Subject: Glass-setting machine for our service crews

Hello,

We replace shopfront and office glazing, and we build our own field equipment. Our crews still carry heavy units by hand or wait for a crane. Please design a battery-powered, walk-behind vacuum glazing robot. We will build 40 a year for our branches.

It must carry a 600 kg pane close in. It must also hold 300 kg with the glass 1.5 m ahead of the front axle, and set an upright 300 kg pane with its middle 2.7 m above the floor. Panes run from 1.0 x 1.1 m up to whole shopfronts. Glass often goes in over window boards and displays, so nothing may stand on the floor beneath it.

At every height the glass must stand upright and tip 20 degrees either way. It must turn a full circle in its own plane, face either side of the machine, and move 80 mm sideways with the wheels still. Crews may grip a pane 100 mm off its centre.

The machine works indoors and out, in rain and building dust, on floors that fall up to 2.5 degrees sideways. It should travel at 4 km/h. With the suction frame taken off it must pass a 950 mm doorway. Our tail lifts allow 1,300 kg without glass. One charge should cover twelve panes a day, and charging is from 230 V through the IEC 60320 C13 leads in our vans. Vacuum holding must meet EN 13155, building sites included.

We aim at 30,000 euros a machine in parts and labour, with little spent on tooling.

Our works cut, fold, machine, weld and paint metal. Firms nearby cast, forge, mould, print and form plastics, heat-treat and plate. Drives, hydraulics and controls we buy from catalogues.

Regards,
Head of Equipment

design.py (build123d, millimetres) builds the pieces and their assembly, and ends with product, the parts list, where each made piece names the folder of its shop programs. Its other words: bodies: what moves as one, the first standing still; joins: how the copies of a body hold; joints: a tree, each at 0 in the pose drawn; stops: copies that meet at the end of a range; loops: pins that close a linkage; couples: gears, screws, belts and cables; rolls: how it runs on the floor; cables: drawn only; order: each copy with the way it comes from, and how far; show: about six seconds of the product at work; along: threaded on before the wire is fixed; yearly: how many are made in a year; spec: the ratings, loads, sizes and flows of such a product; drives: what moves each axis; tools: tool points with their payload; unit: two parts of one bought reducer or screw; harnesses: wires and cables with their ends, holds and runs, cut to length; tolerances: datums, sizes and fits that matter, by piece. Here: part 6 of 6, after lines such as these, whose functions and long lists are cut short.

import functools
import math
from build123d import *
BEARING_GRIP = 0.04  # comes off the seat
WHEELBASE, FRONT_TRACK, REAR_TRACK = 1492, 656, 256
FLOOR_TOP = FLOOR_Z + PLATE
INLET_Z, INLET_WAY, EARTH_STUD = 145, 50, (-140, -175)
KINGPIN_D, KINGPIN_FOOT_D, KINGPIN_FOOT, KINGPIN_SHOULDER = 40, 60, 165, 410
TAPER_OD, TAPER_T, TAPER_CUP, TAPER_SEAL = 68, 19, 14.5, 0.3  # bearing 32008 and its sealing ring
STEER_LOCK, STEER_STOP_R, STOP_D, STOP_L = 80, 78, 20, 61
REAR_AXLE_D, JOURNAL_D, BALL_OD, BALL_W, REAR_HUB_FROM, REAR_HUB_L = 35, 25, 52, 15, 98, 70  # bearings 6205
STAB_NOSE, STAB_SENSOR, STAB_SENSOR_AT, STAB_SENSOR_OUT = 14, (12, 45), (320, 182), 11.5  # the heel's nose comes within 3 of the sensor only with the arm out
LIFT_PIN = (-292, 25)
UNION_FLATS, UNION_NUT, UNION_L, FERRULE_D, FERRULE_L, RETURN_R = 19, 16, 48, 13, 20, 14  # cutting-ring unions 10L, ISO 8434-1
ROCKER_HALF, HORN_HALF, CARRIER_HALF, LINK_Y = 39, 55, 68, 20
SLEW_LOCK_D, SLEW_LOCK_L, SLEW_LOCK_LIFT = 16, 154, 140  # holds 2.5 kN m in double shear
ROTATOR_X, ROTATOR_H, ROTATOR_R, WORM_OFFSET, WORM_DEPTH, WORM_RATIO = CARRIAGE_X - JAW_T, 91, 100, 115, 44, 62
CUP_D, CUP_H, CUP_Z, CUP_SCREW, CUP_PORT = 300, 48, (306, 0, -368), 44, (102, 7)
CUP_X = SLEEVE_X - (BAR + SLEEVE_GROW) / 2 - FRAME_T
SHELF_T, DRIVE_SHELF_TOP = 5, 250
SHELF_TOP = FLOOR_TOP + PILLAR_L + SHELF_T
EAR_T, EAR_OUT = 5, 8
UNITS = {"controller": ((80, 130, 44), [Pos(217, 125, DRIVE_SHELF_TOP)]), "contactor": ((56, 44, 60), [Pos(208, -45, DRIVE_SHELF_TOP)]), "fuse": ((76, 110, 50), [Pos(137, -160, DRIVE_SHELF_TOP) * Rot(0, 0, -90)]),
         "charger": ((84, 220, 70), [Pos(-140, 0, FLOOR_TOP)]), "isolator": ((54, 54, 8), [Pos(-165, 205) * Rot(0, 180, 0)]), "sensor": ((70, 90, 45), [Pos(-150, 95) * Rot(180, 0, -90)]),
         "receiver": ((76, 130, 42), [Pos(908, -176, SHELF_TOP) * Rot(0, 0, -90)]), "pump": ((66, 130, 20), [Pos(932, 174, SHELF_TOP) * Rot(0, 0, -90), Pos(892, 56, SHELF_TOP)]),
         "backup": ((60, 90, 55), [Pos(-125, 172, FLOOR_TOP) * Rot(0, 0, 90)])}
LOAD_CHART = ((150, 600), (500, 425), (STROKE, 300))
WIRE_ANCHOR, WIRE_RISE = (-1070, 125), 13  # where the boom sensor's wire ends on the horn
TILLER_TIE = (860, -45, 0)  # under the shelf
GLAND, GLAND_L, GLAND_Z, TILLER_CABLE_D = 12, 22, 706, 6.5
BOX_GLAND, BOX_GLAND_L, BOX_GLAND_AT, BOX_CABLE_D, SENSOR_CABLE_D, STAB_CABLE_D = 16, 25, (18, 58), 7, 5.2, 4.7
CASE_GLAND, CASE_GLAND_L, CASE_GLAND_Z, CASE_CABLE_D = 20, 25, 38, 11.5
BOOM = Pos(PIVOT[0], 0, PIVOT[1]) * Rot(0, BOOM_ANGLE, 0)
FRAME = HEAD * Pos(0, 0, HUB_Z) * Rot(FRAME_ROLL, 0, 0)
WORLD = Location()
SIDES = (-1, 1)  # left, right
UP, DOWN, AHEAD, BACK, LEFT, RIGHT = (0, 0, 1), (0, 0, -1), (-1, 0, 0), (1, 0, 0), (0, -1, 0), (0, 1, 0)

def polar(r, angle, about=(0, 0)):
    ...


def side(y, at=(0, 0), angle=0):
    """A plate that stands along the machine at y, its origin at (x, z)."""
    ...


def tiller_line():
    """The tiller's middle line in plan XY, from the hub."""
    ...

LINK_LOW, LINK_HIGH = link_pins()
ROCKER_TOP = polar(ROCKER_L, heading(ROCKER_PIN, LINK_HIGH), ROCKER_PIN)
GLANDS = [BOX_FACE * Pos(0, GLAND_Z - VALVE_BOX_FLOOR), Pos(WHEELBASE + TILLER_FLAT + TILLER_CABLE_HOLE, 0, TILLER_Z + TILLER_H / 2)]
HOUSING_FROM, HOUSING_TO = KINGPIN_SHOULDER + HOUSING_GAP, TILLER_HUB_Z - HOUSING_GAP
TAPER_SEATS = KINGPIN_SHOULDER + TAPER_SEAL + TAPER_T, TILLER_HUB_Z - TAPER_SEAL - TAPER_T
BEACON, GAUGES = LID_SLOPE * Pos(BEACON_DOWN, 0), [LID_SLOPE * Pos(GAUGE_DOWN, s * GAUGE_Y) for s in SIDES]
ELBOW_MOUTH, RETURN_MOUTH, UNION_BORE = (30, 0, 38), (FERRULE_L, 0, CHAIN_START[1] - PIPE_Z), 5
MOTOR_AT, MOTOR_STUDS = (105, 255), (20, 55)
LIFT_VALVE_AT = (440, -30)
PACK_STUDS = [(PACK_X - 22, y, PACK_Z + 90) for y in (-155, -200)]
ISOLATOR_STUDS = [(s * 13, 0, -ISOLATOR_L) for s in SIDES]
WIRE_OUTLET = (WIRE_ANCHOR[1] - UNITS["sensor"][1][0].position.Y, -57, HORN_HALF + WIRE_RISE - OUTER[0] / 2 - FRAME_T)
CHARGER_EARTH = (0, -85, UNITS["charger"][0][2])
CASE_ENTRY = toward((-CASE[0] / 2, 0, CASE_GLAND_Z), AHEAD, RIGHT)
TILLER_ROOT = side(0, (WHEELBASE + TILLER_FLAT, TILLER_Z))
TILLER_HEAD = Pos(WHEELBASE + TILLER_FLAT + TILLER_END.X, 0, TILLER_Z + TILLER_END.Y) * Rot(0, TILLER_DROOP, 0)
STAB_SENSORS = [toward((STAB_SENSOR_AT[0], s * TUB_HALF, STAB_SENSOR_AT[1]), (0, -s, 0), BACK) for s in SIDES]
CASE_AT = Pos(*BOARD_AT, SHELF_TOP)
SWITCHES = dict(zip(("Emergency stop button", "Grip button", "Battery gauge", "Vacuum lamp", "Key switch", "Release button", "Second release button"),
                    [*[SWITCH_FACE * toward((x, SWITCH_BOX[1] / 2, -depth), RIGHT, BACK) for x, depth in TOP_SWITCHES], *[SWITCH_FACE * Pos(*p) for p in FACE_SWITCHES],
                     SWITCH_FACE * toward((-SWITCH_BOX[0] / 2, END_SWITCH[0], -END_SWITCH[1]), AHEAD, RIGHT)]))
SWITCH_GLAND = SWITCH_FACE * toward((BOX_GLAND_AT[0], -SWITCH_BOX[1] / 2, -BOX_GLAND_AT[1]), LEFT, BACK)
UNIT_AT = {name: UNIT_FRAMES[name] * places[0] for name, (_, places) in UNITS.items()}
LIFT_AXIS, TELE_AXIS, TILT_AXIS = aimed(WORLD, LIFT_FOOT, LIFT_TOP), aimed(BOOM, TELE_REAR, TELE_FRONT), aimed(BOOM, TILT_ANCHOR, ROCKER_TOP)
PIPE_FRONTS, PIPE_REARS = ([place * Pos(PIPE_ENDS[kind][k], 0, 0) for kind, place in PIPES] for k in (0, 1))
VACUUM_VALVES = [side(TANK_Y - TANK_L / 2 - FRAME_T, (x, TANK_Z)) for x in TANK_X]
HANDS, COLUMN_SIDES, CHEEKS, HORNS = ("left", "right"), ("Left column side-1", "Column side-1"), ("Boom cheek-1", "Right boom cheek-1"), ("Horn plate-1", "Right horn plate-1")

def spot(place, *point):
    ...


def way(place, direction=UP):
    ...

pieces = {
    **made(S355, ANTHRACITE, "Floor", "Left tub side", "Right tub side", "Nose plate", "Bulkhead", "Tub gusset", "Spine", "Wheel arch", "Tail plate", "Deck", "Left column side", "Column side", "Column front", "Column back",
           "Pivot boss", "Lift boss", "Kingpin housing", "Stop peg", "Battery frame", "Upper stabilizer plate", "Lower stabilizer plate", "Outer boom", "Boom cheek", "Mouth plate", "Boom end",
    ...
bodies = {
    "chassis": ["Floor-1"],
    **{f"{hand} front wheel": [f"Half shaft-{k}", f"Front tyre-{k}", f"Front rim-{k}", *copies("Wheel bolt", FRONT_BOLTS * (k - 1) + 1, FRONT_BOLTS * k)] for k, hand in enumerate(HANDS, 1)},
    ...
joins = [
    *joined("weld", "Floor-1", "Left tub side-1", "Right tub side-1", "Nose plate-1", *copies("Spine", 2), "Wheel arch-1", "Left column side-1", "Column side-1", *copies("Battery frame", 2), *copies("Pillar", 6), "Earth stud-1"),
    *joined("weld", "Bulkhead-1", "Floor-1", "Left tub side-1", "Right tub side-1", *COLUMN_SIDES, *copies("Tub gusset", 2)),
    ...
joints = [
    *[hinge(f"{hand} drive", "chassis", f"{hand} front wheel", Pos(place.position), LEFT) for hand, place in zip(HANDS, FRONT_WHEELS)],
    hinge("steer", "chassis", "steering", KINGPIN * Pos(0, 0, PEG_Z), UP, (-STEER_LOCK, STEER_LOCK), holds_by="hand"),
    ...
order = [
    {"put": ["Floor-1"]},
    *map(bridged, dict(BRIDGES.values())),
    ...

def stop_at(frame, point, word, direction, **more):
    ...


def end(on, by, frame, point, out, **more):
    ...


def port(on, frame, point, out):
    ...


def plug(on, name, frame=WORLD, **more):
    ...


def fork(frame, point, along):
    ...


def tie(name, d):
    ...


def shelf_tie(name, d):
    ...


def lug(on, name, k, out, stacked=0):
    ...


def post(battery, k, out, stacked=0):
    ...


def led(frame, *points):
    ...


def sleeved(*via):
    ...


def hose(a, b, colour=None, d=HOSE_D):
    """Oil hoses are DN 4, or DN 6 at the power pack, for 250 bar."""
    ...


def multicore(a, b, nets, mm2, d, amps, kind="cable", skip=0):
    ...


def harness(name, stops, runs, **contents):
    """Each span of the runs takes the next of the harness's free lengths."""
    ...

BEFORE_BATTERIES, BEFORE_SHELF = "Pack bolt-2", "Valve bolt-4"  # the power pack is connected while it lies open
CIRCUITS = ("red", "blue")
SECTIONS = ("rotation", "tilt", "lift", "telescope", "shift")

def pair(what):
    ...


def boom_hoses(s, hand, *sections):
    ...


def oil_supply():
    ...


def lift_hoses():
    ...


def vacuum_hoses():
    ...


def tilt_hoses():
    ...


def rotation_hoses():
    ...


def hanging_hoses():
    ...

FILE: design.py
def battery_cables():
    box, contactor, controller = "Fuse box-1", "Contactor-1", "Traction controller-1"
    pack = [end("Power pack-1", "ring M8", WORLD, p, AHEAD, row=list(UP)) for p in PACK_STUDS]
    motor = [end("Transaxle-1", "ring M6", WORLD, (MOTOR_AT[0], y, MOTOR_AT[1] + 70), (2, 1, 0), row=list(UP)) for y in MOTOR_STUDS]
    isolator = [end("Battery isolator-1", "ring M8", UNIT_AT["isolator"], p, RIGHT, row=list(BACK)) for p in ISOLATOR_STUDS]
    leads = [("Battery link", "MID", post(1, 1, BACK), post(2, 0, AHEAD), "35 mm2 black", 83, []),
             ("Battery lead", "B+", post(1, 0, AHEAD), lug(box, "fuse", 0, RIGHT), "35 mm2 red", 83, []),
             ("Isolator lead", "FUSED", lug(box, "fuse", 1, LEFT), isolator[1], "35 mm2 red", 83, []),
             ("Bus lead", "BAT", isolator[0], lug(box, "fuse", 2, LEFT), "35 mm2 red", 83, []),
             ("Contactor lead", "BAT", lug(box, "fuse", 2, (-5, 1, 0), 3), lug(contactor, "contactor", 0, (-1, -5, 0)), "35 mm2 red", 83, []),
             ("Controller lead", "MAIN", lug(contactor, "contactor", 1, RIGHT), lug(controller, "controller", 2, LEFT), "25 mm2 red", 50, []),
             ("Pack lead", "MAIN", lug(contactor, "contactor", 1, LEFT, 3), pack[1], "35 mm2 red", 83, [*led(WORLD, (226, -150, 275), (250, -222, 260), (310, -228, 212)), "pack front", "pack rear", *led(WORLD, (625, -222, 230))]),
             ("Pack return", "GND", post(2, 1, BACK), pack[0], "35 mm2 black", 83, []),
             ("Controller return", "GND", post(2, 1, (-1, -3, 0), 3), lug(controller, "controller", 3, LEFT), "25 mm2 black", 50,
              [*led(WORLD, (560, -238, 300)), "return rear", "return front", *led(WORLD, (300, -232, 265), (250, -180, 290), (250, -45, 295))]),
             ("Earth lead", "PE", end("Charger-1", "ring M5", UNIT_AT["charger"], CHARGER_EARTH, (1, -1, 0), row=list(UP)),
              end("Earth stud-1", "ring M6", WORLD, (*EARTH_STUD, FLOOR_TOP + EAR_T), BACK, row=list(UP)), "2.5 mm2 green-yellow", 0, []),
             *[(f"Motor lead {k + 1}", f"M{k + 1}", lug(controller, "controller", k, (-1, -1, 0)), motor[k], "25 mm2 black", 50, []) for k in (0, 1)]]
    return [harness(name, {"a": a, "b": b} | {k: tie(k, 10.5) for k in via if isinstance(k, str)}, [["a", *via, "b"]], wires=[[net, "a.1", "b.1", size, amps]],
                    after=BEFORE_BATTERIES if name == "Pack lead" else BEFORE_SHELF) for name, net, a, b, size, amps, via in leads]


def control_loom():
    switches = ("stop", "grip", "meter", "lamp", "key", "release", "second")
    stops = {name: end(f"{on}-1", "screw", place, (0, 0, -36), DOWN, row=way(place, BACK), pitch=6 if name == "beacon" else 9) for name, (on, place) in zip((*switches, "beacon"), (SWITCHES | {"Alarm beacon": BEACON}).items())}
    stops |= {name: plug(on, socket, UNIT_AT[at], keyed=key) for name, on, socket, at, key in (
        ("ctl", "Traction controller-1", "controller", "controller", "A"), ("fuses", "Fuse box-1", "fuse", "fuse", "B"), ("radio", "Radio receiver-1", "receiver", "receiver", "C"),
        ("driver", "Radio receiver-1", "coils", "receiver", "A"), ("spools", "Radio receiver-1", "spools", "receiver", "D"), ("relay", "Fuse box-1", "relay", "fuse", "A"), ("backup", "Alarm battery-1", "backup", "backup", "B"))}
    stops |= {"reach": plug("Radio receiver-1", "reach", UNIT_AT["receiver"]), "sensor": plug("Boom sensor-1", "sensor", UNIT_AT["sensor"]), "watch": {"board": "Vacuum board-1", "ref": "J3", "fitted_in_place": True},
              "coil": plug("Contactor-1", "contactor", UNIT_AT["contactor"]), "charger": plug("Charger-1", "charger", UNIT_AT["charger"]), "axle": plug("Transaxle-1", "axle"), "pack": plug("Power pack-1", "pack"),
              "bank": plug("Valve bank-1", "bank"), "levers": plug("Valve bank-1", "levers"), "minus": lug("Traction controller-1", "controller", 3, (-1, 2, 0), 3),
              "pressure": end("Lift valve-1", "lead", LIFT_AXIS, (LIFT_VALVE_AT[0] - 25, -30, -6), AHEAD, row=list(RIGHT), pitch=3)}
    stops |= {name: shelf_tie(name, d) for name, d in (("right", 11), ("left", 11), ("board", 13), ("valves", 14), ("rear", 17))}
    stops |= {name: tie(name, d) for name, d in (("loom front", 11), ("loom rear", 11), ("left foot", 17), ("switches", BOX_CABLE_D), *[(name, SENSOR_CABLE_D) for name in ("sensor low", "sensor high", "cheek")])}
    stops |= {"contactor": fork(WORLD, (185, 40, 372), RIGHT), "front": fork(WORLD, (215, 165, 365), (1, 2, -1)), "lift": fork(WORLD, (975, -25, 350), (2, 1, -1)), "receiver": fork(WORLD, (915, -95, 450), (1, 3, -1)),
              "window": fork(WORLD, (1355, -14, 778), (3, 0, 1)), "gland": stop_at(SWITCH_GLAND, (0, 0, BOX_GLAND_L / 2 - 4), "along", UP, by="Box gland-1"),
              "nose": fork(WORLD, (-95, 110, 268), (3, 0, 2)), "case": stop_at(CASE_AT * CASE_ENTRY, (0, 0, CASE_GLAND_L / 2 - 4), "along", UP, by="Case gland-1")}
    runs = [["charger", "nose"], ["backup", "nose"], sleeved("nose", *led(WORLD, (90, 150, 350)), "front"), sleeved("axle", "front"), ["minus", "front"], ["ctl", "front"],
            sleeved("fuses", "contactor", "front"), ["relay", "contactor"], ["coil", "contactor"],
            sleeved("front", *led(WORLD, (270, 232, 300)), "loom front", "loom rear", *led(WORLD, (585, 235, 290), (615, 212, 350)), "right", "left", "board", "valves", "rear", "lift", "left foot",
                    *led(WORLD, (1255, -16, 500), (1290, -16, 700)), "window"),
            {"via": ["case", *led(WORLD, (612, -145, 372), (645, -110, 358)), "board"], "cover": "shrink"}, ["watch", "case"], ["radio", "rear"],
            *[[name, "receiver"] for name in ("driver", "spools", "reach")], ["receiver", "lift"], ["pack", *led(WORLD, (880, -120, 300), (935, -35, 325)), "lift"],
            ["pressure", *led(WORLD, (1030, -20, 400), (1075, -15, 285)), "left foot"], *[["window", name] for name in ("bank", "levers", "beacon")],
            ["lift", *led(WORLD, (1090, 30, 390), (1165, 36, 580), (1205, 62, 635)), "sensor low", "sensor high", "cheek", "sensor"],
            {"via": ["lift", *led(WORLD, (1120, -30, 450), (1165, -38, 578), (1200, -62, 595)), "switches", "gland"], "cover": "shrink"}, *[["gland", name] for name in switches]]
    wires = [["CHG", "charger.1", "fuses.1", "AWG14 red", 12], ["GND", "charger.2", "fuses.5", "AWG14 black", 12], ["GND", "minus.1", "fuses.4", "AWG14 black", 12],
             ["VALVE", "relay.1", "radio.11", "AWG14 red", 10], ["GND", "minus.1", "radio.2", "AWG14 black", 10.3], ["COMMON", "driver.12", "bank.12", "AWG14 black", 9],
             *[[net, a, b, f"0.75 mm2 {colour}", amps] for net, a, b, colour, amps in (
                 ("CTRL", "fuses.3", "key.1", "red", 2.6), ("KEY", "key.2", "stop.1", "orange", 2.5), ("RUN", "stop.2", "radio.1", "yellow", 1.9), ("RUN", "radio.1", "ctl.1", "yellow", 1.6),
                 ("RUN", "ctl.1", "coil.1", "yellow", 0.6), ("RUN", "coil.1", "relay.2", "yellow", 0.1), ("GND", "fuses.7", "coil.2", "black", 0.5))],
             *[[net, a, b, f"0.5 mm2 {colour}", amps] for net, a, b, colour, amps in (
                 ("KEY", "key.2", "meter.1", "orange", 0.7), ("KEY", "meter.1", "grip.1", "orange", 0.6), ("GRIP", "grip.2", "blue valve.4", "green", 0.6), ("GRIP", "blue valve.4", "red valve.4", "green", 0.3),
                 ("RUN", "stop.2", "release.1", "yellow", 0.6), ("DROP+", "release.2", "blue valve.6", "violet", 0.6), ("DROP+", "blue valve.6", "red valve.6", "violet", 0.3),
                 ("DROP-", "second.1", "blue valve.7", "pink", 0.6), ("DROP-", "blue valve.7", "red valve.7", "pink", 0.3),
                 ("GND", "watch.2", "second.2", "black", 0.7), ("GND", "second.2", "meter.2", "black", 0.1), ("GND", "meter.2", "lamp.2", "black", 0.02),
                 ("WATCH", "fuses.2", "backup.1", "red", 0.3), ("GND", "fuses.8", "backup.2", "black", 0.3),
                 ("BACKUP", "backup.3", "red valve.8", "brown", 0.15), ("BACKUP", "red valve.8", "blue valve.8", "brown", 0.15), ("BACKUP", "blue valve.8", "radio.10", "brown", 0.01),
                 ("GRIPPED", "red valve.9", "blue valve.9", "blue", 0.15), ("GRIPPED", "red valve.9", "watch.6", "blue", 0.15), ("GRIPPED", "blue valve.9", "radio.9", "blue", 0.01),
                 ("GND", "fuses.6", "watch.5", "black", 0.7), ("SAFE", "watch.1", "lamp.1", "green", 0.02), ("SAFE", "watch.4", "radio.7", "green", 0.01),
                 ("ALARM", "watch.3", "beacon.1", "white", 0.1), ("GND", "backup.4", "beacon.2", "black", 0.1), ("WARN", "radio.8", "beacon.3", "grey", 0.1),
                 ("PUMP", "radio.3", "pack.1", "brown", 1), ("GND", "radio.4", "pack.2", "black", 1), ("LOAD+", "radio.5", "pressure.1", "grey", 0.02), ("LOAD", "radio.6", "pressure.2", "white", 0.02),
                 ("BRAKE+", "ctl.2", "axle.1", "brown", 1), ("BRAKE-", "ctl.3", "axle.2", "blue", 1), ("INHIBIT", "charger.3", "ctl.8", "violet", 0.01),
                 ("HALL+", "ctl.4", "axle.3", "red", 0.02), ("HALL-", "ctl.5", "axle.4", "black", 0.02), ("HALL A", "ctl.6", "axle.5", "white", 0.01), ("HALL B", "ctl.7", "axle.6", "green", 0.01))]]
    cables = [multicore("driver", "bank", [line.upper() for what in SECTIONS for line in pair(what)] + ["DUMP"], 0.5, 9, 1.5),
              multicore("spools", "levers", ["SPOOL+", "SPOOL-", *[f"{what.upper()} SPOOL" for what in SECTIONS]], 0.34, TILLER_CABLE_D, 0.1),
              multicore("reach", "sensor", ("BOOM+", "BOOM-", "LENGTH", "ANGLE"), 0.34, SENSOR_CABLE_D, 0.1, "robot cable")]
    for k, (colour, valve_tie) in enumerate(zip(CIRCUITS, ("valves", "rear")), 1):
        pump, valve, tap, gauge, board = (f"{colour} {what}" for what in ("pump", "valve", "tap", "gauge", "board"))
        stops |= {pump: end(f"Vacuum pump-{k}", "lead", UNITS["pump"][1][k - 1], (0, 10, 75), UP, row=way(UNITS["pump"][1][k - 1], RIGHT), pitch=3), board: {"board": "Vacuum board-1", "ref": f"J{k}", "keyed": colour, "fitted_in_place": True},
                  valve: plug(f"Vacuum valve-{k}", "valve", VACUUM_VALVES[k - 1], keyed=colour), tap: port(f"Vacuum valve-{k}", VACUUM_VALVES[k - 1], (-24, -19, 60), UP),
                  gauge: port(f"Vacuum gauge-{k}", GAUGES[k - 1], (0, 0, -36), DOWN)}
        runs += [[pump, "pumps"], [board, "case"], sleeved(valve, *led(VACUUM_VALVES[k - 1], (30, 75, 26), (52, 10, 45)), valve_tie), [tap, valve_tie], ["window", gauge]]
        wires += [[f"VAC{k}", f"fuses.{2 * k + 7}", f"{board}.1", "0.75 mm2 red", 2.2], ["GND", f"fuses.{2 * k + 8}", f"{board}.5", "0.75 mm2 black", 2.2],
                  [f"VAC{k}", f"{board}.2", f"{pump}.1", "0.75 mm2 red", 2.1], [f"PUMP{k}", f"{board}.6", f"{pump}.2", "0.75 mm2 blue", 2.1], [f"SENSE{k}", f"{board}.3", f"{valve}.1", "0.5 mm2 orange", 0.03],
                  [f"LOW{k}", f"{board}.7", f"{valve}.2", "0.5 mm2 white", 0.01], [f"GOOD{k}", f"{board}.8", f"{valve}.3", "0.5 mm2 grey", 0.02], ["GND", f"{board}.4", f"{valve}.5", "0.5 mm2 black", 0.3]]
        cables.append(hose(tap, gauge, colour, 4))
    return harness("Control loom", stops | {"pumps": fork(WORLD, (915, 50, 455), RIGHT)}, [*runs, sleeved("pumps", *led(WORLD, (915, -20, 430)), "rear")], wires=wires, cables=cables)


def stabilizer_leads():
    ties = ("right lead", "right frame", "left frame", "left lead", "leads low", "leads high")
    stops = {hand: end(f"Stabilizer sensor-{k + 1}", "lead", STAB_SENSORS[k], (0, 0, STAB_SENSOR[1] - STAB_SENSOR_OUT), UP) for k, hand in enumerate(HANDS)}
    stops |= {name: tie(name, STAB_CABLE_D * (1 + name.startswith("leads"))) for name in ties} | {"radio": plug("Radio receiver-1", "stabilizers", UNIT_AT["receiver"], after="Shelf screw-6")}
    runs = [["right", "right lead", *led(WORLD, (590, 228, 140)), "right frame", "left frame", *led(WORLD, (650, -240, 135)), "leads low"], ["left", "left lead", "leads low"],
            ["leads low", "leads high", *led(WORLD, (872, -246, 340), (900, -222, 440)), "radio"]]
    cables = [multicore(hand, "radio", [f"{hand.upper()} {what}" for what in ("ARM+", "ARM-", "ARM OUT")], 0.34, STAB_CABLE_D, 0.02, skip=3 * k) for k, hand in enumerate(HANDS)]
    return harness("Stabilizer leads", stops, runs, cables=cables, after="Sensor nut-2")


def tiller_cable():
    stops = {"ctl": plug("Traction controller-1", "tiller", UNIT_AT["controller"], keyed="B", fitted_in_place=True), "head": end("Tiller head-1", "lead", TILLER_HEAD, (-30, 0, 0), AHEAD), "foot": tie("tiller", TILLER_CABLE_D)}
    stops |= {name: tie(f"tiller {name}", TILLER_CABLE_D) | {"after": BEFORE_BATTERIES} for name in ("front", "rear")}
    stops |= {"shelf": stop_at(WORLD, (*TILLER_TIE[:2], SHELF_TOP - SHELF_T - TILLER_CABLE_D / 2), "along", polar(1, TILLER_TIE[2]), tie="Shelf-1")}
    stops |= {name: stop_at(place, (0, 0, GLAND_L / 2 - 4), "along", UP, by=f"Cable gland-{k + 1}") for k, (name, place) in enumerate(zip(("column", "tiller"), GLANDS))}
    inside = led(TILLER_ROOT, *[tiller_line()[0] @ t for t in (0.25, 0.4, 0.6, 0.8)])
    run = ["ctl", *led(WORLD, (240, 205, 345), (262, 228, 275), (320, 232, 215)), "front", "rear", *led(WORLD, (600, 216, 205), (632, 170, 240), (650, 30, 300), (760, -40, 320)), "shelf", *led(WORLD, (985, -20, 290)), "foot",
           *led(WORLD, (1280, -20, 480), (1295, -5, 660)), "column", "tiller", *inside, "head"]
    return harness("Tiller cable", stops, [run], cables=[multicore("ctl", "head", ("SWITCH+", "FORWARD", "REVERSE", "BELLY", "THROTTLE", "POT-", "HORN"), 0.34, TILLER_CABLE_D, 0.1)])


BEARING_FITS = [("Kingpin housing", TAPER_OD - BEARING_GRIP, (HOUSING_FROM + TAPER_CUP / 2, HOUSING_TO - TAPER_CUP / 2), "JS6"), ("Rear hub", BALL_OD - BEARING_GRIP, (BALL_W / 2, REAR_HUB_L - BALL_W / 2), "JS6"),
                ("Kingpin", KINGPIN_D, TAPER_SEATS[:1], "h7"), ("Rear axle", JOURNAL_D, [s * REAR_TRACK / 2 for s in SIDES], "h7")]
harnesses = [*battery_cables(), control_loom(), stabilizer_leads(), tiller_cable(), oil_supply(), lift_hoses(), boom_hoses(-1, "left", "rotation", "tilt"), boom_hoses(1, "right", "telescope", "shift"),
             *vacuum_hoses(), tilt_hoses(), rotation_hoses(), hanging_hoses()]
product = {
    "name": "Vacuum glazing robot, 600 kg",
    "yearly": 40,
    "pieces": pieces,
    "bodies": bodies,
    "joins": joins,
    "joints": joints,
    "loops": [{"between": between, "at": spot(BOOM * side(0, p)), "axis": list(RIGHT)} for between, p in ((["lift rods", "boom"], LIFT_PIN), (["link", "carrier"], LINK_LOW), (["tilt rod", "rocker"], ROCKER_TOP))],
    "couples": [{"follows": "worm", "drive": "rotation", "ratio": WORM_RATIO, "between": ["Rotator worm-1", "Rotator ring-1"], "unit": True}],
    "stops": [*[{"joint": "steer", "at": s * STEER_LOCK, "between": ["Tiller-1", f"Stop peg-{k}"]} for k, s in enumerate(SIDES, 1)],
              *[{"joint": f"{hand} stabilizer", "at": 0, "between": [f"Stabilizer arm-{k}", f"Stabilizer gusset-{k}"]} for k, hand in enumerate(HANDS, 1)],
              *[{"joint": "slew", "at": -s * 90, "between": ["Yoke back-1", f"Carrier side-{k}"]} for k, s in enumerate(SIDES, 1)]],
    # Port relief valves hold the telescope's push to 80 bar (19 kN, about a quarter of what buckles it) and the rotator's motor to 100.
    # Leverage varies: lift is given near level (two thirds of it at 60 up), tilt at 60 down (1.6 times it at level, three quarters at 90 down)
    "drives": [*[{"joint": f"{hand} drive", "by": ["Transaxle-1", f"Half shaft-{k}"], "rated": 100, "peak": 330, "speed": 320, "brake": True} for k, hand in enumerate(HANDS, 1)],
               {"joint": "lift", "by": ["Lift cylinder barrel-1", "Lift cylinder rod-1"], "rated": 25900, "peak": 28600, "speed": 3.2, "brake": True},
               {"joint": "telescope", "by": ["Telescope cylinder barrel-1", "Telescope cylinder rod-1"], "rated": 16700, "peak": 18500, "speed": 31, "brake": True},
               {"joint": "tilt", "by": ["Tilt cylinder barrel-1", "Tilt cylinder rod-1"], "rated": 6300, "peak": 7000, "speed": 8, "brake": True},
               {"joint": "side shift", "by": ["Shift cylinder barrel-1", "Shift cylinder rod-1"], "rated": 9300, "peak": 10200, "speed": 20, "brake": True},
               {"joint": "rotation", "by": ["Rotator motor-1", "Rotator worm-1"], "rated": 800, "peak": 1500, "speed": 8, "brake": True}],
    "tools": [{"on": "Suction cup-2", "at": spot(FRAME, CUP_X - CUP_H, 0, 0), "payload_kg": LOAD_CHART[0][1]}],  # with the boom closed; 300 kg at full reach
    "rolls": {"along": list(AHEAD), "wheels": [[f"{hand} {joint}", f"{end} tyre-{k}"] for joint, end in (("drive", "Front"), ("rear wheel", "Rear")) for k, hand in enumerate(HANDS, 1)]},
    "tolerances": {name: {"features": [{"at": [d / 2, 0, z], "size": band} for z in heights]} for name, d, heights, band in BEARING_FITS},
    "harnesses": harnesses,
    "cables": [{"d": 1, "finish": "stainless", "through": [["boom", spot(UNIT_AT["sensor"], *WIRE_OUTLET), way(BOOM, AHEAD)],
                                                           ["inner boom", spot(BOOM, WIRE_ANCHOR[0] + 6, HORN_HALF + WIRE_RISE, WIRE_ANCHOR[1]), way(BOOM, AHEAD)]]}],  # the boom sensor's draw wire
    "order": order,  # weldments are reamed and coated before any bush or bought part goes in
    "show": [{"move": {"roll": 400}, "seconds": 1}, {"move": {"lift": 18, "tilt": -13.5, "telescope": 250}, "seconds": 1.2}, {"move": {"rotation": 180, "slew lock": SLEW_LOCK_LIFT}, "seconds": 1.4},
             {"move": {"slew": 45, "steer": 30, "side shift": 50}, "seconds": 0.9}, {"move": {"slew": 0, "steer": 0, "side shift": -30}, "seconds": 0.8},
             {"move": {"slew lock": 0}, "seconds": 0.2}, {"move": {"lift": 40, "tilt": 54, "telescope": 100}, "seconds": 1.2}],
    "spec": {"grams": 1010000, "volts": 24, "watts": 3300, "use": "outdoor",
             "flows": [{"of": "oil", "bar": 210, "in": spot(PIPE_REARS[2], UNION_L - 3, 0, 0), "out": spot(PIPE_FRONTS[2] * Pos(-3, 0, 0), *RETURN_MOUTH), "bore": 4}]},
}
